Kick-off: folding camera quadcopter

Our customer sells leisure electronics through large retail chains and reopens prices with us every year. It wants a foldable brushless quadcopter drone with a camera for first-time pilots. Returns for crash damage eat its margin, so we must be cheap to build and easy to mend. Plan for 50,000 a year. The aim is US$38 ex works for craft and battery, without the controller, and we will be asked for less each year.

What it has to do:
- Look like a sports car from above, with a lit front and a light at each rotor.
- Folded by hand, complete and ready to fly again, fit the customer's existing case: 165 x 140 x 70 mm inside.
- Weigh under 200 g ready to fly.
- Run on a 3.7 V lithium supply, hover on about 18 W and fly for 15 minutes.
- Lift at least 1.7 times its own weight when the supply has sagged to 3.5 V.
- Keep an arm open against a 2.5 N push at the motor in the folding direction, and survive a 10 N knock there.
- Point the camera by hand anywhere from straight ahead to straight down.
- Hold its place indoors, without satellite signals, and sense obstacles on four sides.
- Let the user swap the battery without tools. It charges from USB-C at 5 V, and must not connect if put in upside down.
- Let the user change a broken blade with one common hand tool.
- Work in dry weather from 0 to 40 °C.

It must work with the customer's present 2.4 GHz controller.

We have a toolroom, machining, sheet-metal work, plastics moulding, printing, painting and hand assembly. Regular suppliers cover castings, pressings, springs, fasteners, rubber, foam, motors, batteries, cable sets and populated circuit boards.

## Design

**Fifteen minutes on one cell**

I start with energy, because it sizes the rotors. Hovering at 18 W for a quarter of an hour takes 4.5 Wh. A 1,350 mAh cell at 3.7 V holds 5.0 Wh, weighs 25.5 g and measures 30 x 50 x 9 mm. That leaves a tenth in hand, which is thin, but a bigger cell adds weight that the rotors must then carry.

I rate the craft at 145 g. A cautious tally, piece by piece, comes nearer 165 g, so I size hovering on that: 1.62 N, or 0.40 N a rotor. For a given lift, power falls as the rotor grows. A 100 mm rotor would need about 1.35 times the power of a 135 mm one, and flight would drop to little more than 12 minutes. I take 135 mm, with motors 163 mm apart across and 166 mm along.

Each rotor gives 0.9 N at 9,000 rpm for 9 mN m. Scaling by speed squared, hovering needs about 6,000 rpm and 4 mN m, against the 6 mN m that the motor gives continuously. A 1503-size outrunner wound for 4,000 rpm a volt drives the blades directly and takes about 4.3 A at full torque. Four take 17 A, which the 15C cell can supply (20 A) and a 20 A fuse lets pass. At 3.5 V the rotors should still reach 8,450 rpm: 4 x 0.9 x (8,450/9,000)² = 3.2 N. I buy the motors complete and balanced, each with two shielded ball bearings.

**Getting 300 mm into the case**

The open craft spans about 300 mm each way. My first thought is long arms hinged at the body's side. With 70 mm from pivot to motor, the pivots lie about 86 mm apart along the body. Two folded arms with 22 mm motor cups would need 162 mm between them. They would have to pass at two heights, with different arms and legs front and rear. That means more moulds, and the price won't carry them.

So I put fixed shoulders on the body and hinge short arms at their ends. With 45.5 mm from pivot to motor, the pivots fall at 44.2 mm from the centreline and 56.9 mm fore and aft. Each arm turns 125° and lies along the body. The motors then stand 22.8 mm apart, and the cups clear each other by 0.8 mm. All four arms stay at one height.

A rigid propeller can't follow them: laid lengthwise, two 135 mm propellers on centres 22.8 mm apart clash, and laid crosswise they reach 112 mm out from the middle. Each blade therefore hinges on its own shoulder screw, 5 mm from the rotor's axis, and folds back along the arm. In flight the spin throws it straight. One screw also makes it easy to replace. The blades are unfilled PA6, which fills a 0.4 mm trailing edge and bends in a crash.

**A hinge that clicks and must survive a knock**

A 10 N knock at the motor puts 455 N mm on the hinge. Over a hub 7.9 mm high that is a couple of about 58 N, too much to leave to a post standing alone on a thin floor. The shoulder's cover therefore works as its top flange. One 4 mm dowel enters the hollow hinge post and a second enters an anchor 21.5 mm inboard. From the anchor a rib runs into the body and across it. One screw from below closes the joint. The hub has 0.1 mm of end play, which across its 10 mm face lets the motor rock by about 0.5 mm each way.

For the hold I compare a steel ball and coil spring with a moulded leaf. The ball needs two bought pieces and a bore in each corner. A leaf in acetal is one piece, drops over two pegs, and serves either hand when turned over. Its nose falls into a notch at each end of the travel and presses the arm against its stop. The open notch has the steeper flank, 65° against 35°, because an open arm gets the bumps. With a new leaf I estimate 145 mN m at least when open, or 3.2 N at the motor. But acetal relaxes under the 0.5 mm preload, and losing 22% brings that below 2.5 N. The relaxed force at 40 °C must be worked out, and the leaf thickened if it falls short.

The arm is a channel with 1 mm sides, closed from below by a cover that also carries the leg. Screwed at both ends, the two make a box. Arms and shoulder covers are handed. The undercover, leaf and light ring are not, which saves three moulds.

**Body, battery and camera**

One ABS frame carries everything. A car-shaped top shell is screwed on from below, and a lower shell forms the battery tunnel. ABS is cheap, takes a polished surface and suits self-tapping screws. At this volume every plastic piece that we make is injection moulded. I open the hinge gaps and wire windows by 3°, so that the two mould halves can close them off without slides. Polycarbonate is kept for the windscreen lens and the light rings.

The battery case, 75 x 34 x 15 mm, slides in from behind, and two barbs on a springy tongue hold it. As a 20 x 1.5 mm cantilever pushed 17 mm from its root, the tongue frees at about 8 N. A rib on the tunnel's floor fits a groove in the case. Upside down, the case meets the rib and stops 1.5 mm short of the contacts. The charger and USB-C socket are inside the case, so a spare charges while the craft flies.

The camera turns on two 4 mm trunnions between cheeks under the nose. A 1 mm rubber ring on each is squeezed into a 0.8 mm gap and gives the friction. A motorised mount would cost more and the brief doesn't ask for one. A second camera looks down to hold position, and a barometer holds height. On the roof, four infrared emitters at 90° share one receiver.

**Wires, building and mending**

Three motor wires and two lamp wires run through each arm. They are glued in a slit on either side of the hinge, with 33 mm left between to bow as the arm folds, in bends of 3 mm radius or more. They end in one keyed plug on the main board. That board lies on four rubber grommets to keep rotor vibration off the gyroscope, and only soft leads reach it. The boards aren't drawn complete: motor drivers, gyroscope, barometer, radio, charger, USB-C socket and front LEDs aren't in the model yet.

Arms, camera, belly, top shell and battery are built as groups. Arms, springs and covers go on the frame first, then the main board and arm plugs, the camera's bracket and the belly. The head's lead is plugged in before the top shell closes. Blades and battery come last. For repair, four screws free the top shell, whose rim holds down the inner ends of the shoulder covers; one more screw then frees a cover. A new arm also means cutting the old wires out of their glue.

**Against the brief**

- Price: not costed; the sum against US$38 is due before release. Shared undercovers, leaves and rings, moulds without slides, arms at one height, the moulded detent and the hand-set camera serve it.
- Case: met. Folded, with blades laid back, it is 148 x 123 x 60 mm, against 165 x 140 x 70. The blades set both length and width, and lie loose.
- Mass under 200 g: met at 145 g, and still met at my cautious 165 g; to be weighed.
- 3.7 V: met. 18 W and 15 minutes: to be tested. They use 90% of a new cell, so an aged or cold one will fall short. Either the cell and its bay grow, or I ask the customer whether 15 minutes may mean a new, warm cell.
- Lift at 3.5 V: to be tested; by calculation 2.0 times the weight at 165 g.
- Arm held against 2.5 N: to be tested; estimate 3.2 N with a new leaf, not yet shown for a relaxed one.
- Knock of 10 N: to be tested.
- Camera from ahead to down: met, 90° between stops.
- Holding place and sensing obstacles: second camera, emitters and receiver fitted; gyroscope and barometer still to be added, then all to be tested.
- Battery swap and upside-down guard: met. USB-C charging: socket and charger still to be added, then tested.
- Blade change: met with a screwdriver, which undoes the one cross-head screw each. Threadlocker would have to be renewed, and a pilot who skips that could have a blade fly off at someone. The screws therefore carry a dry nylon locking patch, and come new with every spare blade. Their hold at full speed is still to be tested, and must be shown before release.
- Car look: met. Lights: four lit rings are drawn, but the windscreen still needs its LEDs; the glow of the two headlamp streaks is to be tested.
- Controller: 2.4 GHz radio planned on the main board; pairing to be tested, and I need the protocol from the customer.
- 0 to 40 °C, dry: to be tested. The belly has open vents, so rain is excluded.

One more doubt stays open. Short arms on plastic shoulders probably bend at about 70 Hz, below the 100 Hz of hovering rotors, which pass through it as they run up. First flights must show whether that disturbs the gyroscope; if so, the shoulders must be made stiffer.

design.py (build123d, millimetres) builds the pieces and their assembly, and ends with product, the parts list, where each made piece names the folder of its shop programs. Its other words: bodies: what moves as one, the first standing still; joins: how the copies of a body hold; joints: a tree, each at 0 in the pose drawn; after: joints that move first; holds_by: the pair that keeps a setting, or hand, or load; stops: copies that meet at the end of a range; followers: pushed along until they touch; cables: drawn only; order: each copy with the way it comes from, and how far; show: about six seconds of the product at work; comes_out: pulls right out; bends: pressed aside as the other moves; limbs: a latch, tab or flap that bends as part of its piece; yearly: how many are made in a year; spec: the ratings, loads, sizes and flows of such a product; drives: what moves each axis; tools: tool points with their payload; balances: it walks, flies, swims or balances. Part 1 of 3:

FILE: design.py
"""Folding brushless camera quadcopter. The nose points to +y; the origin lies on the floor under the middle of the four rotors."""
import functools
import math

from build123d import *


# An outline is a list of corners: (x, y) is sharp, (x, y, r) is rounded, and a curve runs through (x, y, SMOOTH).
SMOOTH = -1
WALL = 1.0
SKIN = 1.2  # the wall of the top shell, and of wide floors
DRAFT = math.tan(math.radians(1))
SLIGHT = math.tan(math.radians(0.6))  # draft of posts, ribs and bores
SHUT_OFF = math.tan(math.radians(3))  # lean of the openings that the two halves of a mould close between them

# Levels
BELLY_Z = 5.6
DECK_Z = 22  # the frame's underside
FLOOR_Z = DECK_Z + SKIN
COVER_Z = 31.7
RIM_Z = 33.5
BELL_Z = 42

# Self-tapping screws of the shells
SCREW_D, PILOT_D, CLEAR_D, BOSS_D, HEAD_ROOM_D = 1.7, 1.3, 1.9, 3.6, 3.8
SEAT = 1.2  # plastic under a screw's head
ENTRY = 0.3  # lead-in of moulded pegs and bores

# Rotor pattern. The orange shoulders are fixed, and each arm folds about the centre of its shoulder's round end.
MOTOR_X, MOTOR_Y = 81.5, 83
ARM_L, SWEEP, FOLD = 45.5, 35, 125
HINGE_X, HINGE_Y = MOTOR_X - ARM_L * math.cos(math.radians(SWEEP)), MOTOR_Y - ARM_L * math.sin(math.radians(SWEEP))
# Corner: its hand, and the headings of its arm, its bell's posts and its two blades
CORNERS = {"front left": ("A", 180 - SWEEP, 19, (56, 253)), "front right": ("B", SWEEP, 76, (144, 330)),
           "rear left": ("B", 180 + SWEEP, 89, (200, 33)), "rear right": ("A", -SWEEP, 94, (163, 35))}

# Top shell: right halves of outlines, from the nose back
RIM = [(0, 72, SMOOTH), (7, 71.3, SMOOTH), (12.7, 69.2, SMOOTH), (18, 65.3, SMOOTH), (25.6, 58.6, 1.8), (26.3, 48, SMOOTH), (26.6, 35, SMOOTH), (26.3, 24.7), (24.4, 18.3),
       (25.1, 3, SMOOTH), (26.6, -13, SMOOTH), (27.9, -27, SMOOTH), (27.5, -42, SMOOTH), (26, -56.3, 1.8), (13, -61, SMOOTH), (0, -62.3, SMOOTH)]
# Sections: y, height of the crown, then (x, z) from the middle outward
BONNET = [(75, 35.6, (10, 35.3), (11.3, 35.5), (21, 34.2, SMOOTH), (28, 31.6)),
          (66, 37.8, (13.6, 37.1), (14.9, 37.4), (22.5, 36.1, SMOOTH), (28, 33.4)),
          (56, 39.7, (17.2, 38.6), (18.6, 39.2), (24, 37.5, SMOOTH), (28, 34.2)),
          (46, 40.8, (19.6, 39.3), (21, 40.1), (25, 38.1, SMOOTH), (28, 34.2)),
          (36, 41.1, (21.6, 39.4), (22.7, 40.1), (25.7, 38, SMOOTH), (28, 34.2)),
          (26, 41, (22.5, 39.2), (23.6, 39.8), (25.9, 37.7, SMOOTH), (28, 34)),
          (16, 40.6, (23, 38.8), (24.1, 39.3), (26.1, 37.3, SMOOTH), (28, 33.8))]
REAR_DECK = [(1, 43.3, (11, 43.2, SMOOTH), (19.8, 42.8), (24.1, 40.5, SMOOTH), (27.2, 34.3)),
             (-13, 43.8, (11, 43.7, SMOOTH), (20.6, 43.2), (25, 40.9, SMOOTH), (28, 34.3)),
             (-26, 44.1, (11, 43.9, SMOOTH), (21.6, 43.1), (26, 40.8, SMOOTH), (28.9, 34.3)),
             (-39, 43.8, (11, 43.3, SMOOTH), (22.3, 42.4), (26, 40.2, SMOOTH), (28.8, 34.2)),
             (-52, 42.2, (11, 41.7, SMOOTH), (22.3, 40.7), (25.4, 38.9, SMOOTH), (27.9, 34)),
             (-65, 39.4, (11, 39, SMOOTH), (21.6, 38), (24.5, 36.6, SMOOTH), (26.9, 33.4))]
CABIN = [(45, 12.5, 39.3), (41, 17, 41.8), (36, 20.6, 43.9), (29, 22.4, 45.7), (19, 22.9, 46.7), (6, 22.8, 47), (-8, 21.8, 46.9), (-20, 18.6, 46.4), (-31, 15.5, 45.8), (-42, 13, 45.2)]  # y, half width, roof
CABIN_FOOT_Z, CABIN_ARCH = 35, [(0.5, 0.93), (0.78, 0.7), (0.93, 0.36)]  # shares of its half width and height
CABIN_TAIL, CABIN_TAIL_Z, CABIN_RAKE = [(32, 90), (32, 1), (4.4, -38.6)], 43.5, 1.3
SILL, SILL_Y = [(21, 36.3), (30, 34.6), (30, 26)], (-20, 28)
FENDER_END = ((0, 24.5, 39.8), (0, -4.3, 6))  # a point and the normal of each slanted face
HAUNCH_FRONT = ((17, -8, 43.2), (0.6, 0.4, 0.62))
INTAKE = [(23.3, -7.6), (25.3, -12.6), (21.8, -9.8)]
SCOOP = [(2.7, 57.6, 0.9), (7.5, 56.8, SMOOTH), (10.7, 54.2, SMOOTH), (14.4, 48.3, SMOOTH), (18, 39), (2.7, 39)]
SCOOP_CENTRE_Y, SCOOP_FLOOR = -5, [(46, 41.4), (53, 39.2), (66, 37.5)]  # radius, height
FLANK = ((19.8, 0, 41.2), (0.75, -0.03, 0.66))  # the cabin's side; its windows are (y, height along it)
SIDE_WINDOWS = [[(22.8, -1.6), (18.5, 2), (7, 1.7), (7, -1.6)], [(3.8, 1.7), (-3.6, 1.7), (-4.2, -1), (3.8, -1.6)]]
RELIEF = 0.3  # depth of the shallow recesses
LOUVRE = [(13.3, -24.6), (21.4, -36.4, 4), (21.5, -54.2, 1.2), (14, -55.4, SMOOTH), (6.4, -55.3, 1.2)]
SLATS = [(-36.8, 42), (-43.6, 41.35), (-49.2, 40.6), (-63, 39.85)]  # rear edge and height of each slat, at x = SLAT_X
SLAT_X, SLAT_LEAN, SLAT_BOW = 15, 4, [(-12, -1.6), (0, 0, SMOOTH), (12, 4.4)]
BADGE = [(3.1, -41.5, 0.6), (1.8, -45.8, 0.8)]
BUTTON_Y, BUTTON_Z, BUTTON_TILT = -23, 46.9, 3
BUTTON_R, TONGUE_W, TONGUE_L, SLOT_W = 4.1, 4.6, 8, 0.8
PLINTH = [(4.5, 8.8, 1.5), (8.4, 3.6, 1.5), (7, -14)]  # about the button
WINDSCREEN = [(0, 40, SMOOTH), (8, 39.3, SMOOTH), (13.5, 37.1, SMOOTH), (18.1, 32.6, 1.3), (13.6, 26.4, 2), (6, 27.9, SMOOTH), (0, 28.1, SMOOTH)]
HEADLAMP, HEADLAMP_W = [(10.2, 57.2), (16.7, 48.3), (20.9, 35.8)], 1.3
SHELL_SCREWS = [(18, 58, 31, 37.2), (22, -27, 35, 41.4)]  # x, y, foot of the boss, end of its hole
LENS_Z, LENS_SCREW = 35.2, (9, 23.3)
LIGHT_BOARD = (28, 17, 0.8, 28.6)  # width, length, thickness, middle y

# Sensor head
HEAD = [(12, 18.3, 5.5), (10.4, -8.8, 3.8)]
HEAD_CROWN = [(6.3, 14.3, 2.5), (5, -7.2, 1.5)]
HEAD_Y, HEAD_Z, EYE_Z, EAVES_Z, HEAD_TOP_Z = 4.8, 47.3, 52.4, 55.2, 59.2
EYE_D, EYE_REACH, RECEIVER_D = 4.5, 14.2, 4.7
EYE_LEG_R, LEG_PITCH = 3.7, 2.54
RECEIVER, RECEIVER_DOME, RECEIVER_LEG_Y = (6, 7, 3.9), 1.7, -6  # the case of a TSOP34838, face up, with its legs bent down
HEAD_BOARD_Z, HEAD_BOARD_T = 49, 0.8
SOLDER_ROOM, SOLDER_ROOM_SHIFT = (7.4, 4, 1), 0.8  # a notch under the receiver's soldered legs; it runs forward into the lead's passage
HEAD_SCREWS, HEAD_SEAT_Z = [(6.3, 11.8), (-5.8, -2.4)], 45
PLUG_Y, HEAD_CORES, CORE_PITCH = 12.2, 6, 1.4  # the head's lead
HEAD_SOCKET, HEAD_PLUG = (8, 2.9, 4.25), (7, 2.8, 2)  # JST SH; of the plug, what stands out

# Shoulder and hinge; x runs out along the arm from the pivot, and the arm folds toward -y
SHOULDER_R, SHOULDER_TAPER, COVER_END_X = 8.9, 0.04, 23.4
POST_D, HUB_BORE, HUB_D, SHIM_D, SHIM_T = 6.8, 7, 10.4, 10, 0.5
HINGE_SEAT_Z = 25.8
BUTTRESSES = [[(1.1, 5.6), (3.5, 6.1), (3.5, 7.7), (1.1, 8.4)], [(-14, -7.2), (-14, -9), (-18.2, -9.2), (-17.8, -7.2)]]  # behind the two stops
DOWEL_D, ANCHOR_X, ANCHOR_D = 4, -21.5, 6.2  # the cover's two dowels make it the shoulder's top flange
SPAR_END_X, SPAR_T, SPAR_TOP_Z, DUCT_L = -27, 2.2, COVER_Z - 0.4, 9
SOLE_Z, SOLE_END_X = DECK_Z - 0.8, 22.8  # a shoulder's floor is thicker than the deck
# The arm's five wires are glued in a slit of the arm and in one of the shoulder. The 33 mm between are laid bowing inward,
# and roll up behind the hub as the arm folds, in bends of R3 or more.
SLIT_Y, SLIT_W, SLIT_Z, GUIDE_X, GUIDE_Y = -5, 1.1, (24.8, 28.6), 11, -4.7
# At a friction of 0.2 to 0.3 the detent holds an open arm with 145 to 200 mN m, over 3 N at the motor, and a folded one with 105 to 140.
NOSE_R, NOTCH_DEPTH, PRELOAD = 0.6, 0.75, 0.5
OPEN_FLANK, FOLDED_FLANK, IDLE_FLANK, IDLE_PLAY = 65, 35, 45, 0.15  # the nose bears on the flank that presses the arm to its stop
SPRING_PEGS, PEG_D, EYE_R = [(-16.5, 5.6), (-26, 5.6)], 3.1, 2.5
SPRING_T, SPRING_TIP_T, SPRING_FOOT_T, SPRING_FACE_Y, SPRING_H, SPRING_Z = 2.6, 1.3, 3.2, 5, 7.8, 27.7

# Arm
ARM_Z, ARM_TOP_Z = FLOOR_Z + SHIM_T + WALL, 30.3
ARM_HALF, ARM_TAPER, ARM_START, ARM_CHAMFER = 8.1, 0.036, 3.2, 1.8
COLLAR_R, HUB_TOP_Z = 9.8, COVER_Z - 0.1
CUP_R, CUP_TOP_R, CUP_Z, BLEND = 11, 10.3, 32.7, 3.3
ARM_RIBS, ARM_RIB_X = (3.5, -3.5), (15, 33)  # their y, and where they begin to fall and run out
CUP_SCREWS, ROOT_SCREW = [(ARM_L + 0.3, 7.4), (ARM_L + 0.3, -7.4)], (14, 0)  # held at both ends, the undercover makes the arm a box
ARM_PIP_X, PIP_D, PIP_H = 29, 1, 0.3
BOWL_Z, LEG, LEG_X = 21.5, (12, 9, 6, 5), ARM_L + 2.5  # the leg's sizes at its root and its foot
LAMP_R, LAMP_AT, LAMP_Z = 7.2, 45, 27.4
RING_TOP_Z = 35.8
RING_FLOOR_R, MOTOR_SEAT_D = 6.9, 4  # the motor stands on three seats of the arm, and only keeps the light ring in

# Motor, bought complete, 1503 size
BELL_D, BELL_T, BELL_RIM, SHAFT_D = 18, 1.4, 0.5, 2
POST_X, BLADE_POST_D, BLADE_POST_H = 5, 4.4, 1.8
POST_RELIEF = (1.7, 0.4)  # room for the plain neck of a blade's screw
WINDOW_R, SPOKE_W, BAR_W, WINDOW_CORNER, CAST_DRAFT = 7.3, 1.6, BLADE_POST_D, 1.1, 5
ROTOR_BORE, ROTOR_Z = 17, 36.2
MAGNETS, MAGNET_T, MAGNET_H, MAGNET_ARC = 12, 0.75, 4, 25
TEETH, STATOR_D, STATOR_Z, STATOR_H = 9, 15, 36.7, 3
TOOTH_W, YOKE_R, SHOE_R = 1.3, 4.3, 6.8
BASE_D, BASE_Z, BASE_T, TUBE_D, TUBE_Z = 16, CUP_Z + WALL + 0.05, 2, 6.4, 32.2
MOUNT_R, MOUNT_AT, MOTOR_THREAD, LEAD_HOLE_D = 5.5, (0, 120, 240), 1.6, 3.2
BEARING_D, BEARING_W, TUBE_BORE = 5, 2.5, 4.4  # MR52ZZ, shielded on both sides
WASHER_T, CLIP_T, GROOVE_D, GROOVE_W, SHAFT_END_Z = 0.2, 0.4, 1.5, 0.5, 30.9
SHAFT_PLAY, LEAD_IN = 0.1, 0.2
CLIP_Z = TUBE_Z - SHAFT_PLAY - WASHER_T - CLIP_T

# Blade A: x from the pivot, leading edge, trailing edge, pitch angle, thickness, height over the hub's middle
BLADE = [(1.5, -2.3, 2.3, 2, 1.9, 0), (4.5, -3.5, 3.7, 11, 1.8, 0.15), (8.5, -5, 5.4, 21, 1.5, 0.55), (14, -6.3, 7.6, 24, 1.25, 0.9), (21, -6.7, 9, 21, 1.1, 1), (30, -6.5, 9.5, 16.5, 1, 1.05),
         (40, -6, 8.9, 13, 0.95, 1.1), (48, -5.2, 7.7, 11, 0.9, 1.15), (56, -4.1, 5.6, 9.5, 0.85, 1.25), (62.5, -2.8, 2.8, 8.5, 0.8, 1.3)]
CAMBER, HUB_ROUND = 0.05, 0.5
EDGE_T = 0.4  # the thinnest trailing edge that nylon fills
BLADE_HUB_D, BLADE_HUB_H, BLADE_Z = 6.3, 2.8, BELL_Z + BLADE_POST_H
BLADE_SCREW = dict(head=4.3, head_h=0.9, shoulder=2.5, shoulder_h=2, thread=MOTOR_THREAD, thread_l=2.8)
END_PLAY, PIVOT_PLAY = 0.1, 0.1  # a blade droops 1.4 degrees, and still passes 3 mm over the rear deck
STOW = 85  # a blade's turn from straight when it is laid back along its arm
SWING = (-135.9, 128.2)  # from straight, until a blade A meets its partner's hub

# Frame and lower shell
FRAME_LEVELS = [(DECK_Z, 2.6), (DECK_Z + 2.2, 0.8), (RIM_Z, 0)]  # height, and how far inside the rim
BUMPER = 0.6  # the frame stands out so far at the nose's corners and the tail
BOARD = (38, 60, 0.8)
BOARD_Z, BOARD_HOLE, GROMMET_D, GROMMET_FLANGE = 30, (13.2, 26.2), 3.6, (5, 1.1)
BUSH_D, BUSH_T, BUSH_FLANGE = 2.5, 0.3, 4  # the board's screws tighten on these, and not on rubber
BOARD_TOP_Z = BOARD_Z + BOARD[2]
SWITCH, SWITCH_H, SWITCH_TRAVEL = (6, 6, 3.5), 7, 0.25
SWITCH_Y, BUTTON_GAP, BUTTON_PUSH = BUTTON_Y + 1.5, 0.25, 3  # the tongue bends by BUTTON_PUSH degrees to close the gap and the switch
BAROMETER, FOAM, FOAM_HOLE = (-6, -3), (6.4, 5.4, 2), 3.4
ARM_SOCKET, ARM_PITCH, ARM_POLES, BATTERY_PAD = (15.8, 17.4), 2, 5, (2.6, 18.4)  # an arm's poles: phase, lamp, phase, lamp, phase
ARM_SOCKET_SIZE, ARM_SOCKET_BACK, ARM_WIRE_Z = (4.7, 12.4, 2.6), 1.5, BOARD_TOP_Z + 1.9
VIDEO_SOCKET_X, LAMP_SOCKET_X, SOCKET_Y, AERIAL_PAD = -2.8, 4.1, 26.4, (4, -16.6)  # both sockets lie on top, open to the front
WIRE_HOLE, POWER_HOLE, CORE_HOLE, LEG_HOLE, RECEIVER_HOLE = 0.8, 1.6, 0.6, 0.7, 0.9
DECK_WINDOWS = [(9, 19, 3, 0, 54), (26, 5.4, 2, 0, 46.3), (20, 21, 3, 0, 29), (32, 33, 4, 0, -4.5), (20, 14, 3, 0, -30.5), (31, 12, 4, 0, -50)]
BELLY, BELLY_END_Y = [(15.5, 50, 2.9), (18.4, 40, 12), (18.4, -70)], -55.3
BELLY_CHAMFER = 2.4
FINGER_ROOM = [(-41, DECK_Z), (-43.5, 9.2, 3), (-75, 9.2), (-75, DECK_Z)]  # the tunnel's walls end here, and bare the pack's ribbed flanks
BELLY_SCREWS, LUG_R, LUG_T = [(20.9, 27), (20.9, -36)], 2.3, 1.6
BULKHEAD_Y = 13.3
KEY = (1.6, 6.5, 2.6)  # a rib on the tunnel's floor: it stops a pack that is upside down 1.5 mm short of the contacts
VENTS = [(3, 8, 24.4), (8, 23, -6.5), (8, 23, -32)]  # rows of slots: count, length, middle y
VENT_PITCH, VENT_W = 3.6, 2.3
FLOW_Y, FLOW_SIDE = 35, 8
VIDEO_BOARD, VIDEO_Y, VIDEO_Z, VIDEO_SCREW = (21, 26, 0.8), 33, 13.5, (8, 23)
VIDEO_LEAD_X, FLOW_SOCKET_X, RIBBON_W = -8, 8.6, 6.6  # its sockets all lie on top; the camera's ribbon has 21 ways at 0.3 mm

# Camera
CAMERA_Y, CAMERA_Z, TILT = 59, 13, 90
CAMERA_W, CAMERA_H, CAMERA_FRONT, LENS_D, CAMERA_SCREW_X = 20, 14, 8, 7, 7
TRUNNION_D, CHEEK_X, CHEEK_T, CHEEK_R = 4, 10.8, 2.2, 4.6
BRACKET_SCREW, STOP_Y = (7.4, 53.4), 5
DOWN_STOP_X = RIBBON_W / 2 + 1.2  # the ribbon runs between the two stops for looking down

# Battery pack
PACK_W, PACK_Z, PACK_TOP_Z, PACK_FRONT_Y, PACK_REAR_Y = 34, BELLY_Z + WALL + 0.1, DECK_Z - 0.3, 13, -62
PACK_SPLIT_Z = (PACK_Z + PACK_TOP_Z) / 2
CELL, CELL_Y, CELL_Z = (30, 50, 9), -30, PACK_Z + 3.25
BAY_L, RAILS_X = 53, (12.6, 5)  # the cell is taped on rails between two walls lined with foam, with room for a pouch of 30.5 by 51
BAY_FRONT_Y, BAY_REAR_Y, TAB_Z = CELL_Y + BAY_L / 2, CELL_Y - BAY_L / 2, CELL_Z + CELL[2] / 2
PACK_BOARD, PACK_BOARD_Y, PACK_PEGS = (31.6, 13.8, 1), 4.8, [(-13, 9.6), (7, 9.6)]
SOCKET, USB_Y, CHARGE_LAMP_Y = (10, 7, 3.2), 5.7, -0.7
PACK_BOARD_Z = PACK_SPLIT_Z - SOCKET[2] / 2 - PACK_BOARD[2]
LATCH_W, LATCH_T, LATCH_ROOT_Y, LATCH_TIP_Y, LATCH_LIFT = 20, 1.5, -37, -57.6, 4.4  # about 8 N on its ribs frees it
LATCH_STOP_Z = PACK_Z + LATCH_T + (LATCH_ROOT_Y - LATCH_TIP_Y) * math.tan(math.radians(LATCH_LIFT))
BARB_X, BARB_Y, BARB_W, BARB_H = 8.5, -52.7, 3, 1
PAD_RIBS_Y, PAD_W, PAD_H = (-51.5, -54, -56.5), 8.6, 0.8  # they lie sunk in a notch of the belly
GRIP_RIBS_Y, GRIP_H, GRIP_L = (-48, -51, -54), 0.7, 4.4
CONTACT_X, CONTACT, BLOCK = 2.5, (2.4, 5, 0.6), (13, 3.6, 5)
BLOCK_PEG, BLOCK_PEG_D = (5.3, BULKHEAD_Y + 2.8), 1.2
TAB_PADS, TAB_PAD, SOCKET_PINS = [(6.5, 0), (-6.5, 0)], (5, 3), [(CONTACT_X, 7), (-CONTACT_X, 7)]  # plus, minus; the tabs are 4 wide
THERMISTOR_Y, THERMISTOR_PADS = -9, [(1.1, -0.6), (-1.1, -0.6)]
PACK_PEG_D = 1.6
CELL_PAD, END_PAD, PAD_CORNER = (22, 36, 2.5), (26, 3.5, 2), 1

SUB, KEEP = Mode.SUBTRACT, Mode.INTERSECT
ON_BASE = (Align.CENTER, Align.CENTER, Align.MIN)


def both(half):
    """A whole outline from its right half."""
    return list(half) + [(-p[0], *p[1:]) for p in reversed(half) if p[0]]


def oblong(width, length, radius=0, x=0, y=0):
    return [(x + i * width / 2, y + j * length / 2, radius) for i, j in ((1, 1), (1, -1), (-1, -1), (-1, 1))]


def pair(x, y):
    return [(x, y), (-x, y)]


def polar(radius, angle):
    return radius * math.cos(math.radians(angle)), radius * math.sin(math.radians(angle))


def outline(corners, inset=0.0):
    """The closed wire through the corners, with every side moved in by inset."""
    kinds = [c[2] if len(c) > 2 else 0 for c in corners]
    first = next(k for k, kind in enumerate(kinds) if kind != SMOOTH)
    kinds, spots = kinds[first:] + kinds[:first], [Vector(*c[:2]) for c in corners[first:] + corners[:first]]
    sense = math.copysign(1, sum(a.cross(b).Z for a, b in zip(spots, spots[1:] + spots[:1])))
    runs = []
    for a, b, c, kind in zip(spots[-1:] + spots[:-1], spots, spots[1:] + spots[:1], kinds):
        come, go = (b - a).normalized(), (c - b).normalized()
        across = Vector(0, 0, sense).cross(come + go) / (1 + come.dot(go))
        spot, bend = b + across * inset, math.copysign(1, come.cross(go).Z * sense)
        if kind == SMOOTH:
            runs[-1].append(spot)
        elif kind == 0:
            runs += [[spot]] if not runs else [runs.pop() + [spot], [spot]]
        else:
            radius = max(kind - bend * inset, 0.2)
            leg = radius * math.sqrt(across.length ** 2 - 1)
            arc = (spot - come * leg, spot + across.normalized() * bend * radius * (across.length - 1), spot + go * leg)
            runs += ([] if not runs else [runs.pop() + [arc[0]]]) + [arc, [arc[2]]]
    runs[-1].append(runs[0][0])
    return Wire([Edge.make_three_point_arc(*r) if isinstance(r, tuple) else Edge.make_line(*r) if len(r) == 2 else Edge.make_spline(r) for r in runs])


def prism(corners, *levels):
    """An outline carried up through levels of (height, inset)."""
    return Solid.make_loft([Pos(0, 0, z) * outline(corners, inset) for z, inset in levels], ruled=True)


def drafted(corners, root_z, tip_z, draft=DRAFT):
    """An outline that narrows from root_z to tip_z."""
    return prism(corners, *sorted([(root_z, 0), (tip_z, abs(tip_z - root_z) * draft)]))


def post(x, y, root_z, tip_z, d, draft=SLIGHT):
    """A round boss or core pin, d across at its tip and wider toward its root."""
    height = abs(tip_z - root_z)
    seat = Plane((x, y, root_z), x_dir=(1, 0, 0), z_dir=(0, 0, tip_z - root_z))
    return Solid.make_cone(d / 2 + height * draft, d / 2, height, seat) if draft else Solid.make_cylinder(d / 2, height, seat)


def peg(x, y, root_z, tip_z, d):
    """A post with a lead-in at its tip."""
    start = tip_z - math.copysign(ENTRY, tip_z - root_z)
    return post(x, y, root_z, start, d).fuse(post(x, y, start, tip_z, d - 2 * ENTRY, 1))


def hole(x, y, z0, z1, d):
    return post(x, y, z0, z1, d, 0)


def block(x0, x1, y0, y1, z0, z1):
    return Solid.make_box(x1 - x0, y1 - y0, z1 - z0, Plane((x0, y0, z0)))


def turned(profile):
    """A solid of revolution about z from an outline of (radius, height)."""
    return Solid.revolve(Plane.XZ * Face(outline(profile)), 360, Axis.Z)


def sides(shape):
    return [shape, shape.mirror(Plane.YZ)]


def beyond(face, inset=0.0):
    """All that lies outside a slanted face."""
    return Plane(face[0], z_dir=face[1]) * block(-80, 80, -80, 80, -inset, 60)


def lengthwise(sections, inset):
    """A smooth body through sections of (y, right half)."""
    return Solid.make_loft([Plane.XZ.offset(-y) * outline(both(half), inset) for y, half in sections])


def deck(rows, inset):
    return lengthwise([(y, [(0, crown, SMOOTH), *spots, (spots[-1][0] + 0.5, 26)]) for y, crown, *spots in rows], inset)


@functools.cache
def bonnet(inset):
    return deck(BONNET, inset)


@functools.cache
def rear_deck(inset):
    return deck(REAR_DECK, inset)


@functools.cache
def cabin(inset):
    arch = lambda w, top: [(0, top, SMOOTH), *((w * a, CABIN_FOOT_Z + (top - CABIN_FOOT_Z) * b, SMOOTH) for a, b in CABIN_ARCH), (w, CABIN_FOOT_Z), (w + 1, 27)]
    return lengthwise([(y, arch(w, top)) for y, w, top in CABIN], inset)


def scoop(inset):
    """The right air scoop in the bonnet; its floor sweeps up to the windscreen."""
    cowl = turned([(0, 30), (0, SCOOP_FLOOR[0][1] - inset), *((r, z - inset) for r, z in SCOOP_FLOOR), (SCOOP_FLOOR[-1][0], 30)])
    return prism(SCOOP, (37 - inset, 1 - 0.75 * inset), (42, -0.6 - 1.05 * inset)) - Pos(0, SCOOP_CENTRE_Y) * Rot(0, 0, -90) * cowl


def louvre(inset):
    """The right louvred pocket in the rear deck: four slats that step down toward the tail."""
    slats = [Location((SLAT_X, y + 0.5 * inset, z - inset), (0, SLAT_LEAN, 0)) * prism([(12, 45), (-12, 45), *SLAT_BOW], (-4.5, -4), (0, 0)) for y, z in SLATS]
    return prism(LOUVRE, (37.4, 1.3 - inset), (46, -0.9 - inset)).cut(*slats)


BUTTON = Location((0, BUTTON_Y, BUTTON_Z), (BUTTON_TILT, 0, 0))


@functools.cache
def car_body(inset):
    """The top shell as a solid; with an inset, the room inside it."""
    tail_bevel = Solid.make_loft([Pos(0, (z - CABIN_TAIL_Z) * CABIN_RAKE + 2.2 * inset, z) * outline(both(CABIN_TAIL)) for z in (25, 49)], ruled=True)
    with BuildPart() as body:
        add(cabin(inset))
        add(BUTTON * prism(both(PLINTH), (-4.2 - inset, -4.4 + 0.4 * inset), (-inset, 0.4 * inset)))
        add(tail_bevel, mode=KEEP)
        add(rear_deck(inset).cut(*sides(beyond(HAUNCH_FRONT, inset))))
        add(sides(louvre(inset)), mode=SUB)
        add(bonnet(inset).cut(beyond(FENDER_END, inset), *sides(scoop(inset))))
        extrude(Plane.XZ.offset(-SILL_Y[0]) * Face(outline(both(SILL), inset)), SILL_Y[1] - SILL_Y[0], dir=(0, 1, 0))
        add(prism(both(RIM), (RIM_Z, inset), (50, inset + 0.8)), mode=KEEP)
    return body.part.solid()


def roof_opening(z0, z1):
    """Passage for the sensor head's lead and its plug."""
    return prism(oblong(HEAD_PLUG[0] + 1.4, 14, 1.5, 0, PLUG_Y - 5), (z0, 0), (z1, 0))


def headlamp(width, z0, z1, taper=0):
    with BuildPart() as streak:
        with BuildSketch(Plane.XY.offset(z0)):
            SlotArc(Edge.make_three_point_arc(*HEADLAMP), width)
        extrude(amount=z1 - z0, taper=taper)
    return streak.part.solid()


def make_top_shell():
    with BuildPart() as room:
        add(car_body(SKIN))
        add([post(*spot, 46, foot, BOSS_D) for x, y, foot, end in SHELL_SCREWS for spot in pair(x, y)], mode=SUB)
        add([post(*spot, 48, LENS_Z + WALL, BOSS_D) for spot in pair(*LENS_SCREW)], mode=SUB)
        add([post(*spot, 48, HEAD_SEAT_Z, BOSS_D + 0.6) for spot in HEAD_SCREWS], mode=SUB)
        add(post(0, SWITCH_Y, 48, BOARD_TOP_Z + SWITCH_H + BUTTON_GAP, 1.8), mode=SUB)  # the button's plunger
    with BuildPart() as shell:
        add(car_body(0))
        add(prism(both(HEAD), (44.5, 2), (HEAD_Z, 2.5)))  # seat of the sensor head
        add(Location((0, -43.5, 44), (7, 0, 0)) * Pos(0, 43.5) * prism(both(BADGE), (-1.1, -0.9), (0, 0.2)))
        flank = Plane(FLANK[0], x_dir=Vector(0, 0, 1).cross(Vector(FLANK[1])), z_dir=FLANK[1])
        for window in SIDE_WINDOWS:
            add(sides(flank * prism(window, (-1.1, 1.2), (1, -1.3)) - cabin(RELIEF)), mode=SUB)
        facet = Plane(HAUNCH_FRONT[0], z_dir=HAUNCH_FRONT[1])
        drop = lambda x, y: tuple(facet.to_local_coords(Axis((x, y, 0), (0, 0, 1)).intersect(facet).center()))[:2]
        add(sides(facet * prism([drop(*spot) for spot in INTAKE], (-RELIEF, 0.4), (0.3, -0.4))), mode=SUB)
        with BuildSketch(Plane(BUTTON)):  # the moulded power sign
            SlotArc(Edge.make_circle(2.7, start_angle=135, end_angle=405), 0.8)
            with Locations((0, 1.4)):
                SlotOverall(4, 0.8, rotation=90)
        extrude(amount=-RELIEF, taper=42, mode=SUB)
        add(room.part, mode=SUB)
        with BuildSketch(Plane.XY.offset(44.6)):
            for grow, mode in ((SLOT_W, Mode.ADD), (0, SUB)):
                with Locations((0, BUTTON_Y)):
                    Circle(BUTTON_R + grow, mode=mode)
                    Rectangle(TONGUE_W + 2 * grow, TONGUE_L, align=(Align.CENTER, Align.MAX), mode=mode)
        extrude(amount=4, mode=SUB)
        add(prism(both(WINDSCREEN), (37, 0), (48, 0)), mode=SUB)
        add(sides(headlamp(HEADLAMP_W, 36, 43)), mode=SUB)
        add(roof_opening(44, 48), mode=SUB)
        for x, y, foot, end in SHELL_SCREWS:
            if foot < RIM_Z:
                add(sides(post(x, y, RIM_Z, foot, BOSS_D)))
            add(sides(hole(x, y, foot, end, PILOT_D)), mode=SUB)
        add(sides(post(*LENS_SCREW, LENS_Z, LENS_Z + 9.2, PILOT_D - 0.15)), mode=SUB)
        add([hole(*spot, HEAD_SEAT_Z, 48, CLEAR_D) for spot in HEAD_SCREWS], mode=SUB)
    return shell.part


def windscreen_cap(inset, z):
    return prism(both(WINDSCREEN), (z, 0.03 + inset), (48, 0.17 + inset)) & cabin(1.1 * inset)


def make_light_lens():
    """Windscreen and both headlamp streaks, on one plate that guides the light."""
    plate = [(9.5, 41.8, 2.5), (12.8, 47, 3), (7.6, 56.8, 1), (10.6, 59.4, 1), (18.3, 49.4, 20), (22.8, 35.4, 2), (19, 26, 3), (11.5, 20.6, 2)]
    with BuildPart() as lens:
        add(drafted(both(plate), LENS_Z, LENS_Z + WALL))
        add(windscreen_cap(0, LENS_Z + WALL))
        add(windscreen_cap(SKIN, LENS_Z - 1), mode=SUB)
        add(sides(headlamp(HEADLAMP_W - 0.1, LENS_Z + WALL, 42, 0.6) & bonnet(-0.1)))
        add(sides(hole(*LENS_SCREW, LENS_Z, LENS_Z + WALL, CLEAR_D)), mode=SUB)
    return lens.part


def head_roof(inset):
    levels = [(HEAD, EYE_Z, inset), (HEAD, EAVES_Z - 0.5 * inset, 0.1 + inset), (HEAD_CROWN, HEAD_TOP_Z - inset, 0.85 * inset)]
    return Solid.make_loft([Pos(0, 0, z) * outline(both(corners), by) for corners, z, by in levels], ruled=True)


def head_tray(inset):
    return prism(both(HEAD), (HEAD_Z + inset, 1.6 + 0.5 * inset), (HEAD_Z + 2 + 0.4 * inset, 0.12 + inset), (EYE_Z, inset))


EYES = [Location((0, HEAD_Y, EYE_Z), (0, 0, heading)) for heading in (0, 90, 180, 270)]


def eye_holes():
    return [place * Rot(0, 90, 0) * hole(0, 0, 8, 16, EYE_D + 0.1) for place in EYES]


def make_head_cap():
    with BuildPart() as cap:
        add(head_roof(0))
        add(head_roof(WALL).cut(*(post(*spot, 60, HEAD_BOARD_Z + HEAD_BOARD_T, BOSS_D) for spot in HEAD_SCREWS)), mode=SUB)
        add([post(*spot, EYE_Z, HEAD_BOARD_Z + HEAD_BOARD_T, BOSS_D) for spot in HEAD_SCREWS])
        add([hole(*spot, HEAD_BOARD_Z, 55.5, PILOT_D) for spot in HEAD_SCREWS], mode=SUB)
        add(eye_holes(), mode=SUB)
        with Locations((0, HEAD_Y, HEAD_TOP_Z)):
            CounterSinkHole(RECEIVER_D / 2 + 0.1, RECEIVER_D / 2 + 0.1 + ENTRY, WALL, 90)
    return cap.part


def make_head_base():
    with BuildPart() as base:
        add(head_tray(0))
        add(head_tray(SKIN), mode=SUB)
        add([post(*spot, HEAD_Z + SKIN, HEAD_BOARD_Z, BOSS_D + 0.2) for spot in HEAD_SCREWS])
        add([hole(*spot, HEAD_Z, HEAD_BOARD_Z, CLEAR_D) for spot in HEAD_SCREWS], mode=SUB)
        add(eye_holes(), mode=SUB)
        add(roof_opening(HEAD_Z, HEAD_BOARD_Z), mode=SUB)
        add(prism(oblong(*SOLDER_ROOM, 0, HEAD_Y + RECEIVER_LEG_Y + SOLDER_ROOM_SHIFT), (HEAD_Z, 0), (HEAD_BOARD_Z, 0)), mode=SUB)
    return base.part


def shoulder_plan(inner_x):
    """A shoulder's outline, from its round end to the line that lies inner_x from the body's middle."""
    cos, sin = polar(1, SWEEP)
    ends = [((inner_x - HINGE_X + side * SHOULDER_R * sin) / (cos + side * SHOULDER_TAPER * sin), side) for side in (-1, 1)]
    half = lambda x: SHOULDER_R - SHOULDER_TAPER * x
    return [(SHOULDER_R, side * half(SHOULDER_R), SHOULDER_R - 0.1) for side in (1, -1)] + [(x, side * half(x)) for x, side in ends]


def hinge(corner):
    heading = CORNERS[corner][1]
    cos, sin = polar(1, heading)
    return Location((math.copysign(HINGE_X, cos), math.copysign(HINGE_Y, sin), 0), (0, 0, heading))


def at_hinges(shape):
    return [hinge(corner) * (shape if hand == "B" else shape.mirror(Plane.XZ)) for corner, (hand, *_) in CORNERS.items()]


def arm_half(x):
    return ARM_HALF - ARM_TAPER * x


def tub(inset):
    """The frame's middle as a solid; with an inset, the room inside it."""
    plan = both([(x + BUMPER * (60 < y < 68), y + BUMPER * ((60 < y < 68) - (y < -55)), *kind) for x, y, *kind in RIM])
    (z0, a), (z1, b), (z2, c) = FRAME_LEVELS
    return prism(plan, (z0 + SKIN * inset, a + 0.4 * inset), (z1 + 0.4 * inset, b + inset), (z2, c + inset))


def shoulder(inset):
    return prism(shoulder_plan(22 - 4 * inset), (DECK_Z + SKIN * inset, 0.2 + inset), (COVER_Z, inset))


def cover_notch():
    return prism(shoulder_plan(20), (COVER_Z, -0.1), (RIM_Z, -0.2))


def arm_gap():
    """What an arm sweeps out of its shoulder's wall; the two ends of the wall are its stops, which meet the arm at its lower edge."""
    folded = lambda x, y: tuple(Vector(x, y).rotate(Axis.Z, -FOLD))[:2]
    corners = [(ARM_START, 4), (ARM_START, 14), (14, 14), (14, -24), folded(22, -arm_half(22)), folded(0, -arm_half(0))]
    return prism(corners, *((z, (ARM_Z - WALL - z) * SHUT_OFF) for z in (FLOOR_Z, RIM_Z)))


def rib(corners):
    return drafted(corners, FLOOR_Z, SPAR_TOP_Z, SLIGHT)


def spar():
    """The front spar's right half: from a cover's anchor into the body and across it, with a branch that makes a duct for the wires"""
    knee_x, knee_y, _ = (hinge("front right") * Pos(SPAR_END_X, 0)).position
    start = ANCHOR_X - ANCHOR_D / 2 + 0.6
    return [hinge("front right") * rib(oblong(start - SPAR_END_X, SPAR_T, 0, (start + SPAR_END_X) / 2)), rib(oblong(knee_x + 1, SKIN + 0.1, 0, (knee_x - 1) / 2, knee_y)),
            rib(oblong(SKIN + 0.1, DUCT_L, 0, knee_x, knee_y - DUCT_L / 2)), post(knee_x, knee_y, FLOOR_Z, SPAR_TOP_Z, SPAR_T + 0.2)]


def make_frame():
    with BuildPart() as fittings:  # of one shoulder
        add(peg(0, 0, FLOOR_Z, COVER_Z, POST_D - 0.15))
        add([drafted(buttress, FLOOR_Z, SPAR_TOP_Z) for buttress in BUTTRESSES])
        add(arm_gap() - hole(0, 0, FLOOR_Z, COVER_Z, HUB_D), mode=SUB)
        for spot, top in zip(SPRING_PEGS, (SPRING_Z + 0.6, SPRING_Z + 2.6)):
            add(post(*spot, FLOOR_Z, SPRING_Z - SPRING_H / 2, PEG_D + 1.2))
            add(peg(*spot, SPRING_Z - SPRING_H / 2, top, PEG_D - 0.13))
        add(rib(oblong(SKIN + 0.1, SPRING_PEGS[1][1] - EYE_R, 0, SPRING_PEGS[1][0], (SPRING_PEGS[1][1] - EYE_R) / 2)))  # backs the spring's tail
        add([post(ANCHOR_X, 0, FLOOR_Z, COVER_Z, ANCHOR_D), drafted(oblong(SKIN, 6.8, 0, ANCHOR_X, SLIT_Y - 0.8), FLOOR_Z, SLIT_Z[1], SLIGHT)])
        add(drafted(oblong(3, SLIT_W + 0.1, 0, ANCHOR_X, SLIT_Y), COVER_Z, SLIT_Z[0], SLIGHT), mode=SUB)
    with BuildPart() as frame:
        add([tub(0), *at_hinges(shoulder(0)), *at_hinges(prism(shoulder_plan(SOLE_END_X), (SOLE_Z, 1.4), (DECK_Z, 0.6)))])
        add([tub(WALL), *at_hinges(shoulder(WALL)), *at_hinges(arm_gap())], mode=SUB)
        add(at_hinges(cover_notch()), mode=SUB)
        add([solid for copy in at_hinges(fittings.part) for solid in copy.solids()])
        for piece in spar():
            add(sides(piece) + sides(piece.mirror(Plane.XZ)))
        add(at_hinges(post(0, 0, COVER_Z, HINGE_SEAT_Z + SEAT, DOWEL_D + 0.1)), mode=SUB)
        add(at_hinges(post(ANCHOR_X, 0, COVER_Z, FLOOR_Z, DOWEL_D + 0.02)), mode=SUB)
        for x, y, foot, end in SHELL_SCREWS:
            add(sides(post(x, y, FLOOR_Z, foot + 0.8, HEAD_ROOM_D + 2)))
            add(sides(post(x, y, foot + 0.8, foot, BOSS_D + 0.2)), mode=SUB)
        add(screw_wells(), mode=SUB)
        add([hole(x, y, DECK_Z, z + SEAT, CLEAR_D) for x, y, z in well_seats()], mode=SUB)
        for spot in board_holes():
            add(post(*spot, FLOOR_Z, BOARD_Z - GROMMET_FLANGE[1], 4.2, DRAFT))
            add(post(*spot, BOARD_Z, FLOOR_Z, PILOT_D - 0.1, DRAFT), mode=SUB)
        for screw in (BRACKET_SCREW, *BELLY_SCREWS):
            add(sides(post(*screw, FLOOR_Z, DECK_Z + 6.6, BOSS_D)))
            add(sides(hole(*screw, DECK_Z, DECK_Z + 5.6, PILOT_D)), mode=SUB)
        add([prism(oblong(*window), (DECK_Z, 0), (FLOOR_Z, 0)) for window in DECK_WINDOWS], mode=SUB)
        block_top = PACK_SPLIT_Z + BLOCK[2] / 2
        add(sides(post(*BLOCK_PEG, DECK_Z, block_top, 2.2)) + sides(peg(*BLOCK_PEG, block_top, block_top - 2.5, BLOCK_PEG_D - 0.05)))  # they carry the contact block
    return frame.part


def well_seats():
    """Where the heads of the screws that go in from below the frame bear."""
    return [(*spot, foot - SEAT) for x, y, foot, end in SHELL_SCREWS for spot in pair(x, y)] + [(*tuple(hinge(corner).position)[:2], HINGE_SEAT_Z) for corner in CORNERS]


def screw_wells():
    return [post(x, y, SOLE_Z, z, HEAD_ROOM_D) for x, y, z in well_seats()]


def board_holes():
    return pair(*BOARD_HOLE) + pair(BOARD_HOLE[0], -BOARD_HOLE[1])


def make_shoulder_cover_b():
    plan, ceiling = shoulder_plan(COVER_END_X), RIM_Z - SKIN
    with BuildPart() as cover:
        add(prism(plan, (COVER_Z, 0), (RIM_Z - 0.9, 0.04), (RIM_Z, 1.2)))
        add(prism(plan, (COVER_Z, 1.2), (ceiling, 2)), mode=SUB)
        add(post(0, 0, ceiling, COVER_Z, HUB_D))  # thrust face over the hub
        add(post(ANCHOR_X, 0, ceiling, COVER_Z, ANCHOR_D))
        for x in (0, ANCHOR_X):
            add(peg(x, 0, COVER_Z, HINGE_SEAT_Z + SEAT, DOWEL_D))
            add(hole(x, 0, HINGE_SEAT_Z, ceiling, PILOT_D), mode=SUB)
        add(post(*SPRING_PEGS[0], ceiling, COVER_Z, PEG_D + 1.2))  # keeps the detent spring down, and holds its eye from above
        add(peg(*SPRING_PEGS[0], COVER_Z, SPRING_Z + 1.2, PEG_D - 0.13))
        add(hole(*SPRING_PEGS[0], SPRING_Z, ceiling, 1.1), mode=SUB)  # cored against sink
    return cover.part


def make_shoulder_cover_a():
    return mirror(make_shoulder_cover_b(), Plane.XZ)


def make_detent_spring():
    """A leaf on two pegs; its nose drops into the hub's notches. Turned over, it serves the other hand."""
    nose_y, face = HUB_D / 2 - NOTCH_DEPTH + NOSE_R - PRELOAD, SPRING_FACE_Y
    (x0, y), (x1, _) = SPRING_PEGS
    with BuildPart() as spring:
        with BuildSketch():
            Polygon((-NOSE_R, nose_y), (NOSE_R, nose_y), (NOSE_R, face + SPRING_TIP_T), (x0 + EYE_R, face + SPRING_T), (x0, face + SPRING_T), (x0, face), (-NOSE_R, face), align=None)
            with Locations((0, nose_y)):
                Circle(NOSE_R)
            with Locations(*SPRING_PEGS):
                Circle(EYE_R)
            with Locations(((x0 + x1) / 2, y)):
                Rectangle(x0 - x1, SPRING_FOOT_T)
        extrude(amount=SPRING_H / 2, taper=0.6)
        mirror(about=Plane.XY)
        with Locations(*SPRING_PEGS):
            Cylinder(PEG_D / 2, SPRING_H, mode=SUB)
    return spring.part


def notch(flank, side):
    """A notch for the detent's nose, on the hub's +y side; side is where its working flank lies."""
    seat_y = HUB_D / 2 - NOTCH_DEPTH + NOSE_R
    floor, mouth = -NOSE_R - 0.02, NOSE_R
    corner = lambda angle, gap, way, y: (way * (gap + y * polar(1, angle)[0]) / polar(1, angle)[1], seat_y + y)
    corners = [corner(flank, NOSE_R, side, y) for y in (floor, mouth)] + [corner(IDLE_FLANK, NOSE_R + IDLE_PLAY, -side, y) for y in (mouth, floor)]
    return prism(corners, (FLOOR_Z + SHIM_T, 0.04), (HUB_TOP_Z, -0.04))


def strip(x0, x1, inset=0):
    """The arm's outline between two stations."""
    return [(x, side * (arm_half(x) - inset)) for x, side in ((x0, 1), (x1, 1), (x1, -1), (x0, -1))]


def beam(inset):
    """The arm's tapering beam with its chamfered top; with an inset, the channel inside it."""
    def section(x):
        half = arm_half(x)
        corners = both([(half - 0.15 - ARM_CHAMFER, ARM_TOP_Z), (half - 0.15, ARM_TOP_Z - 1.5), (half + 0.1, ARM_Z - 3)])
        return Plane.YZ.offset(x) * outline(corners, inset)
    return Solid.make_loft([section(0), section(ARM_L - 6)], ruled=True) & drafted(strip(ARM_START + 1.9 * inset, ARM_L, -3), ARM_Z, CUP_Z, SLIGHT)


def cup(inset):
    return Pos(ARM_L, 0) * turned([(0, ARM_Z), (CUP_R - inset, ARM_Z), (CUP_TOP_R - inset, CUP_Z - SKIN * inset), (0, CUP_Z - SKIN * inset)])


def lead_slot(x, z0, z1):
    return prism(oblong(3, 3.4, 1.2, x - MOUNT_R - 0.6, 0), (z0, 0), (z1, 0))

def make_arm_b():
    lamp = (ARM_L + polar(LAMP_R, LAMP_AT)[0], polar(LAMP_R, LAMP_AT)[1])
    seats = [(ARM_L + polar(MOUNT_R, angle)[0], polar(MOUNT_R, angle)[1]) for angle in MOUNT_AT]
    roof = ARM_TOP_Z - SKIN
    with BuildPart() as room:
        add([beam(WALL) & block(0, ARM_L, -ARM_HALF, ARM_HALF, ARM_Z, roof), cup(WALL)])
        add(wire_window())
        for x, y in CUP_SCREWS:
            add([post(x, y, CUP_Z, ARM_Z, BOSS_D), drafted(oblong(1.4, 2.2, 0, x, math.copysign(CUP_R - 1.8, y)), CUP_Z, ARM_Z, SLIGHT)], mode=SUB)
        add([post(*ROOT_SCREW, roof, ARM_Z, BOSS_D), drafted(oblong(1.1, 2 * ARM_RIBS[0], 0, *ROOT_SCREW), roof, ARM_Z, SLIGHT)], mode=SUB)
        add(drafted(oblong(ROOT_SCREW[0], SKIN + 0.1, 0, ROOT_SCREW[0] / 2), roof, ARM_Z, SLIGHT), mode=SUB)  # carries the undercover's pull into the hub
        add(drafted(oblong(SKIN, 2, 0, GUIDE_X, GUIDE_Y - SLIT_W / 2 - 1), ARM_TOP_Z, ARM_Z, SLIGHT), mode=SUB)
        add(post(*lamp, CUP_Z, LAMP_Z + 1, 5), mode=SUB)
        slope = Solid.extrude(Plane.XZ.offset(ARM_HALF) * Face(outline([(0, ARM_Z), (ARM_RIB_X[0], ARM_Z), (ARM_RIB_X[1], roof - 0.6), (ARM_RIB_X[1], ARM_TOP_Z), (0, ARM_TOP_Z)])), (0, 2 * ARM_HALF, 0))
        add([drafted(oblong(ARM_RIB_X[1], SKIN + 0.1, 0, ARM_RIB_X[1] / 2, y), ARM_TOP_Z, ARM_Z, SLIGHT) & slope for y in ARM_RIBS], mode=SUB)
    with BuildPart() as arm:
        add([beam(0), cup(0)])
        sweep_up = turned([(8, 28), (15, 28), (15, ARM_TOP_Z - 0.1), (CUP_TOP_R + 0.8, ARM_TOP_Z + 0.05, BLEND), (CUP_TOP_R - 0.15, CUP_Z - 0.1), (8, CUP_Z - 0.1)])
        add(Pos(ARM_L, 0) * sweep_up & prism(strip(28, 40, ARM_CHAMFER), (ARM_TOP_Z - 0.5, -0.2), (CUP_Z, 0.6)))
        collar = turned([(0, 28), (COLLAR_R + 0.9, 28), (COLLAR_R + 0.8, ARM_TOP_Z - 0.2), (COLLAR_R - 0.3, COVER_Z - 0.2), (0, COVER_Z - 0.2)])
        add(collar & prism(strip(ARM_START, 14), (ARM_TOP_Z - 1.6, 0.3), (HUB_TOP_Z, 0.45)))
        add(room.part, mode=SUB)
        add([post(0, 0, ARM_Z, HUB_TOP_Z, HUB_D - 0.1), post(0, 0, ARM_Z, FLOOR_Z + SHIM_T, HUB_D)])
        add([*hub_bore(), notch(OPEN_FLANK, -1), Rot(0, 0, FOLD) * notch(FOLDED_FLANK, 1)], mode=SUB)
        add([hole(*spot, ARM_Z, roof + 0.3, PILOT_D) for spot in (*CUP_SCREWS, ROOT_SCREW)], mode=SUB)
        add([post(*spot, CUP_Z, BASE_Z, MOTOR_SEAT_D) for spot in seats])
        add([hole(*spot, CUP_Z - SKIN, BASE_Z, MOTOR_THREAD + 0.2) for spot in seats], mode=SUB)
        add([hole(*lamp, LAMP_Z, CUP_Z, 3.1), hole(ARM_L, 0, CUP_Z - SKIN, CUP_Z, TUBE_D + 0.2), lead_slot(ARM_L, CUP_Z - SKIN, CUP_Z)], mode=SUB)
    return arm.part


def hub_bore():
    mouth = FLOOR_Z + SHIM_T
    return [post(0, 0, mouth, HUB_TOP_Z, HUB_BORE - 0.15), post(0, 0, mouth, mouth + 2 * ENTRY, HUB_BORE - 2 * ENTRY, 1)]


def wire_window():
    """The wires leave the channel here, on the inner side of the fold."""
    x0, x1, x2 = ARM_START - 0.3, ARM_START + 1.8, ARM_START + 3
    return drafted([(x0, -4.4), (x2, -4.4), (x2, -6.8), (x1, -6.8), (x1, -8.2), (x0, -8.2)], ARM_Z, SLIT_Z[1], SHUT_OFF)


def make_arm_a():
    with BuildPart() as arm:
        add(mirror(make_arm_b(), Plane.XZ, mode=Mode.PRIVATE))
        add(post(ARM_PIP_X, 0, ARM_TOP_Z, ARM_TOP_Z + PIP_H, PIP_D, 0.6))
    return arm.part


def bowl(inset):
    return Pos(ARM_L, 0) * turned([(0, BOWL_Z + inset), (CUP_R - 0.9 - 0.7 * inset, BOWL_Z + inset), (CUP_R - 0.15 - inset, ARM_Z - 1 + 0.3 * inset), (CUP_R - inset, ARM_Z), (0, ARM_Z)])


def leg(inset):
    ends = [(LEG[2:], 2.2, inset), (LEG[:2], 3.6, BOWL_Z + WALL)]
    return Solid.make_loft([Pos(0, 0, z) * outline(oblong(*size, radius, LEG_X), inset) for size, radius, z in ends], ruled=True)


def make_undercover():
    """Closes the arm from below and carries the leg"""
    with BuildPart() as cover:
        add([drafted(strip(ARM_START, ARM_L - 6), ARM_Z, ARM_Z - WALL), bowl(0), leg(0)])
        add([bowl(WALL).cut(*(post(*spot, BOWL_Z, ARM_Z, HEAD_ROOM_D + 1.9) for spot in CUP_SCREWS)), leg(WALL)], mode=SUB)
        add(hole(0, 0, FLOOR_Z, ARM_Z, HUB_D + 0.3), mode=SUB)
        for x0, x1 in ((13, 17), (24, 28)):  # lips that locate it between the arm's walls
            add(prism(strip(x0, x1, WALL + 0.08), (ARM_Z, 0), (ARM_Z + 0.9, 0.02)) - prism(strip(x0 - 1, x1 + 1, 2 * WALL + 0.08), (ARM_Z, 0), (ARM_Z + 1, 0)))
        add([post(*spot, BOWL_Z, ARM_Z - SEAT, HEAD_ROOM_D - 0.2) for spot in CUP_SCREWS], mode=SUB)
        add([hole(*spot, BOWL_Z, ARM_Z, CLEAR_D) for spot in (*CUP_SCREWS, ROOT_SCREW)], mode=SUB)
    return cover.part


def make_light_ring():
    floor = CUP_Z + WALL
    with BuildPart() as ring:
        with BuildSketch(Plane.XZ):
            Polygon((RING_FLOOR_R, CUP_Z), (CUP_TOP_R - 0.1, CUP_Z), (CUP_TOP_R, floor), (CUP_TOP_R - 0.03, RING_TOP_Z - 0.3), (CUP_TOP_R - 0.3, RING_TOP_Z),
                    (CUP_TOP_R - 1.05, RING_TOP_Z), (CUP_TOP_R - 1.1, floor), (RING_FLOOR_R, floor), align=None)
        revolve(axis=Axis.Z)
        with Locations(*((*polar(MOUNT_R, angle), floor) for angle in MOUNT_AT)):
            Hole(MOTOR_SEAT_D / 2 + 0.1, WALL)
        add(lead_slot(0, CUP_Z, floor), mode=SUB)
    return ring.part


def base_outside():
    """From the top of the bearing tube, past the stator's shoulder and the flange, to the pilot's end."""
    top, tube = STATOR_Z + STATOR_H, TUBE_D / 2
    return [(tube - LEAD_IN, top), (tube, top - LEAD_IN), (tube, STATOR_Z), (tube + 0.5, STATOR_Z), (tube + 0.5, BASE_Z + BASE_T), (BASE_D / 2 - LEAD_IN, BASE_Z + BASE_T), (BASE_D / 2, BASE_Z + BASE_T - LEAD_IN),
            (BASE_D / 2, BASE_Z), (tube, BASE_Z), (tube, TUBE_Z + LEAD_IN), (tube - LEAD_IN, TUBE_Z)]


def bearing_seat(mouth_z, way):
    seat = BEARING_D / 2
    return [(seat + LEAD_IN, mouth_z), (seat, mouth_z + way * LEAD_IN), (seat, mouth_z + way * BEARING_W), (TUBE_BORE / 2, mouth_z + way * BEARING_W)]


def make_motor_base():
    with BuildPart() as base:
        with BuildSketch(Plane.XZ):
            Polygon(*base_outside(), *bearing_seat(TUBE_Z, 1), *reversed(bearing_seat(STATOR_Z + STATOR_H, -1)), align=None)
        revolve(axis=Axis.Z)
        with Locations((0, 0, BASE_Z + BASE_T)):
            with Locations(*(polar(MOUNT_R, angle) for angle in MOUNT_AT)):
                Hole(MOTOR_THREAD / 2, BASE_T)
            with Locations(*(polar(MOUNT_R, angle + 60) for angle in MOUNT_AT)):
                Hole(LEAD_HOLE_D / 2, BASE_T)
    return base.part


def bell_windows():
    with BuildSketch() as windows:
        Circle(WINDOW_R)
        Rectangle(BELL_D, BAR_W, mode=SUB)
        Rectangle(SPOKE_W, BELL_D, mode=SUB)
        fillet(windows.vertices(), WINDOW_CORNER)
    return windows.sketch


def bell_profile():
    """From the bore at the nose, which bears on the upper bearing, out to the rim."""
    under, nose_z, spigot, bore = BELL_Z - BELL_T, STATOR_Z + STATOR_H, ROTOR_BORE / 2, SHAFT_D / 2
    return [(bore, nose_z), (1.55, nose_z), (2, nose_z + 0.45), (2, under), (spigot - LEAD_IN, under), (spigot, under + LEAD_IN), (spigot, BELL_Z - BELL_RIM), (BELL_D / 2, BELL_Z - BELL_RIM), (BELL_D / 2, BELL_Z)]


def make_bell():
    under = BELL_Z - BELL_T
    with BuildPart() as bell:
        with BuildSketch(Plane.XZ):
            Polygon(*bell_profile(), (bell_profile()[0][0], BELL_Z), align=None)
        revolve(axis=Axis.Z)
        extrude(Pos(0, 0, BELL_Z) * bell_windows(), -BELL_T, taper=CAST_DRAFT, mode=SUB)
        with BuildSketch(Plane.XY.offset(BELL_Z)), Locations(*pair(POST_X, 0)):
            Circle(BLADE_POST_D / 2)
        extrude(amount=BLADE_POST_H, taper=CAST_DRAFT)
        with Locations(*((*spot, BLADE_Z) for spot in pair(POST_X, 0))):
            CounterBoreHole(MOTOR_THREAD / 2, POST_RELIEF[0] / 2, POST_RELIEF[1], BLADE_Z - under)
        with BuildSketch(Plane.XY.offset(under)), PolarLocations(ROTOR_BORE / 2 - 0.45, MAGNETS, (MAGNET_ARC - 360 / MAGNETS) / 2):
            Rectangle(0.6, 0.6)  # teeth that space the magnets
        extrude(amount=-1)
    return bell.part


def tube_piece(outside, inside, z, height):
    with BuildPart() as piece:
        with BuildSketch(Plane.XY.offset(z)):
            Circle(outside / 2)
            Circle(inside / 2, mode=SUB)
        extrude(amount=height)
    return piece.part


def make_rotor_ring():
    with BuildPart() as ring:
        add(tube_piece(BELL_D, ROTOR_BORE, ROTOR_Z, BELL_Z - BELL_RIM - ROTOR_Z))
        chamfer(ring.edges().filter_by(GeomType.CIRCLE).group_by(Axis.Z)[-1].sort_by(SortBy.RADIUS)[0], LEAD_IN)
    return ring.part


def make_shaft():
    r = SHAFT_D / 2
    with BuildPart() as shaft:
        with BuildSketch(Plane.XZ):
            Polygon((0, SHAFT_END_Z), (r - 0.15, SHAFT_END_Z), (r, SHAFT_END_Z + 0.15), (r, CLIP_Z), (GROOVE_D / 2, CLIP_Z), (GROOVE_D / 2, CLIP_Z + GROOVE_W), (r, CLIP_Z + GROOVE_W),
                    (r, BELL_Z - 0.15), (r - 0.15, BELL_Z), (0, BELL_Z), align=None)
        revolve(axis=Axis.Z)
    return shaft.part


def aerofoil(x, lead, trail, pitch, thickness, lift, share):
    """The point of a blade section's mean line at that share of its chord, and half its depth there: a round nose, and a thin trailing edge."""
    chord, slope = trail - lead, math.tan(math.radians(pitch))
    z = BLADE_HUB_H / 2 + lift + chord * ((0.5 - share) * slope + CAMBER * min(x / 14, 1) * 4 * share * (1 - share))
    within = min(max(share, 0), 1)
    depth = math.sqrt(within) * (EDGE_T + (2.6 * thickness - 1.5 * EDGE_T) * (1 - within))  # deepest near a third of the chord
    return Vector(x, lead + share * chord, z), Vector(0, 0, depth * math.hypot(1, slope) / 2)


def plain_blade():
    """Turns clockwise from above."""
    def section(row):
        steps = [k / 5 for k in range(-5, 6)]  # from the trailing edge along the face, round the nose and along the back
        spots = [middle + half * math.copysign(1, step) for step in steps for middle, half in [aerofoil(*row, step ** 2)]]
        return Wire([Edge.make_spline(spots, parameters=steps), Edge.make_line(spots[-1], spots[0])])
    with BuildPart() as blade:
        Cylinder(BLADE_HUB_D / 2, BLADE_HUB_H, align=ON_BASE)
        fillet(blade.edges().sort_by(Axis.Z)[-1], HUB_ROUND)
        add(Solid.make_loft([section(row) for row in BLADE]))
        with Locations((0, 0, BLADE_HUB_H)):
            CounterBoreHole((BLADE_SCREW["shoulder"] + PIVOT_PLAY) / 2, (BLADE_SCREW["head"] + 0.3) / 2, BLADE_HUB_H - BLADE_SCREW["shoulder_h"] + END_PLAY)
    return blade.part


def make_blade_a():
    (x, y, z), half = aerofoil(*BLADE[2], 0.4)
    with BuildPart() as blade:
        add(plain_blade())
        add(post(x, y, z, z + half.Z + PIP_H, PIP_D, 0.2))
    return blade.part


def make_blade_b():
    return mirror(plain_blade(), Plane.XZ)


def cross(span, width):
    """The outline of a screw's cross recess."""
    a, b = span / 2, width / 2
    return [(x * c - y * s, x * s + y * c) for c, s in ((1, 0), (0, 1), (-1, 0), (0, -1)) for x, y in ((a, -b), (a, b), (b, b))]


BLADE_RECESS, BLADE_RECESS_H = cross(2.1, 0.5), 0.9


def blade_screw_profile(shank):
    s = BLADE_SCREW
    top = s["shoulder_h"] + s["head_h"]
    return [(0, top), (s["head"] / 2 - 0.25, top), (s["head"] / 2, top - 0.25), (s["head"] / 2, s["shoulder_h"]), (s["shoulder"] / 2, s["shoulder_h"]), (s["shoulder"] / 2, 0),
            (shank / 2, 0), (shank / 2, 0.15 - s["thread_l"]), (shank / 2 - 0.15, -s["thread_l"]), (0, -s["thread_l"])]


def make_blade_screw():
    with BuildPart() as screw:
        with BuildSketch(Plane.XZ):
            Polygon(*blade_screw_profile(BLADE_SCREW["thread"]), align=None)
        revolve(axis=Axis.Z)
        with BuildSketch(Plane.XY.offset(BLADE_SCREW["shoulder_h"] + BLADE_SCREW["head_h"])):
            Polygon(*BLADE_RECESS, align=None)
        extrude(amount=-BLADE_RECESS_H, mode=SUB)
    return screw.part


def belly(inset):
    return prism(both(BELLY), (BELLY_Z + inset, BELLY_CHAMFER + 0.25 + 0.42 * inset), (BELLY_Z + BELLY_CHAMFER + 0.42 * inset, 0.25 + inset), (DECK_Z, inset))


def across(corners, x0, x1):
    """A side view of (y, z), carried from x0 to x1."""
    return Solid.extrude(Plane.YZ.offset(x0) * Face(outline(corners)), (x1 - x0, 0, 0))


def cheek_slot(grow, x0, x1):
    """The slot that a trunnion is laid in, open at the top."""
    r, flare = TRUNNION_D / 2 + grow, (DECK_Z - CAMERA_Z) * SHUT_OFF
    return across([(CAMERA_Y - r - flare, DECK_Z), (CAMERA_Y + r + flare, DECK_Z), (CAMERA_Y + r, CAMERA_Z), (CAMERA_Y - r, CAMERA_Z)], x0, x1)
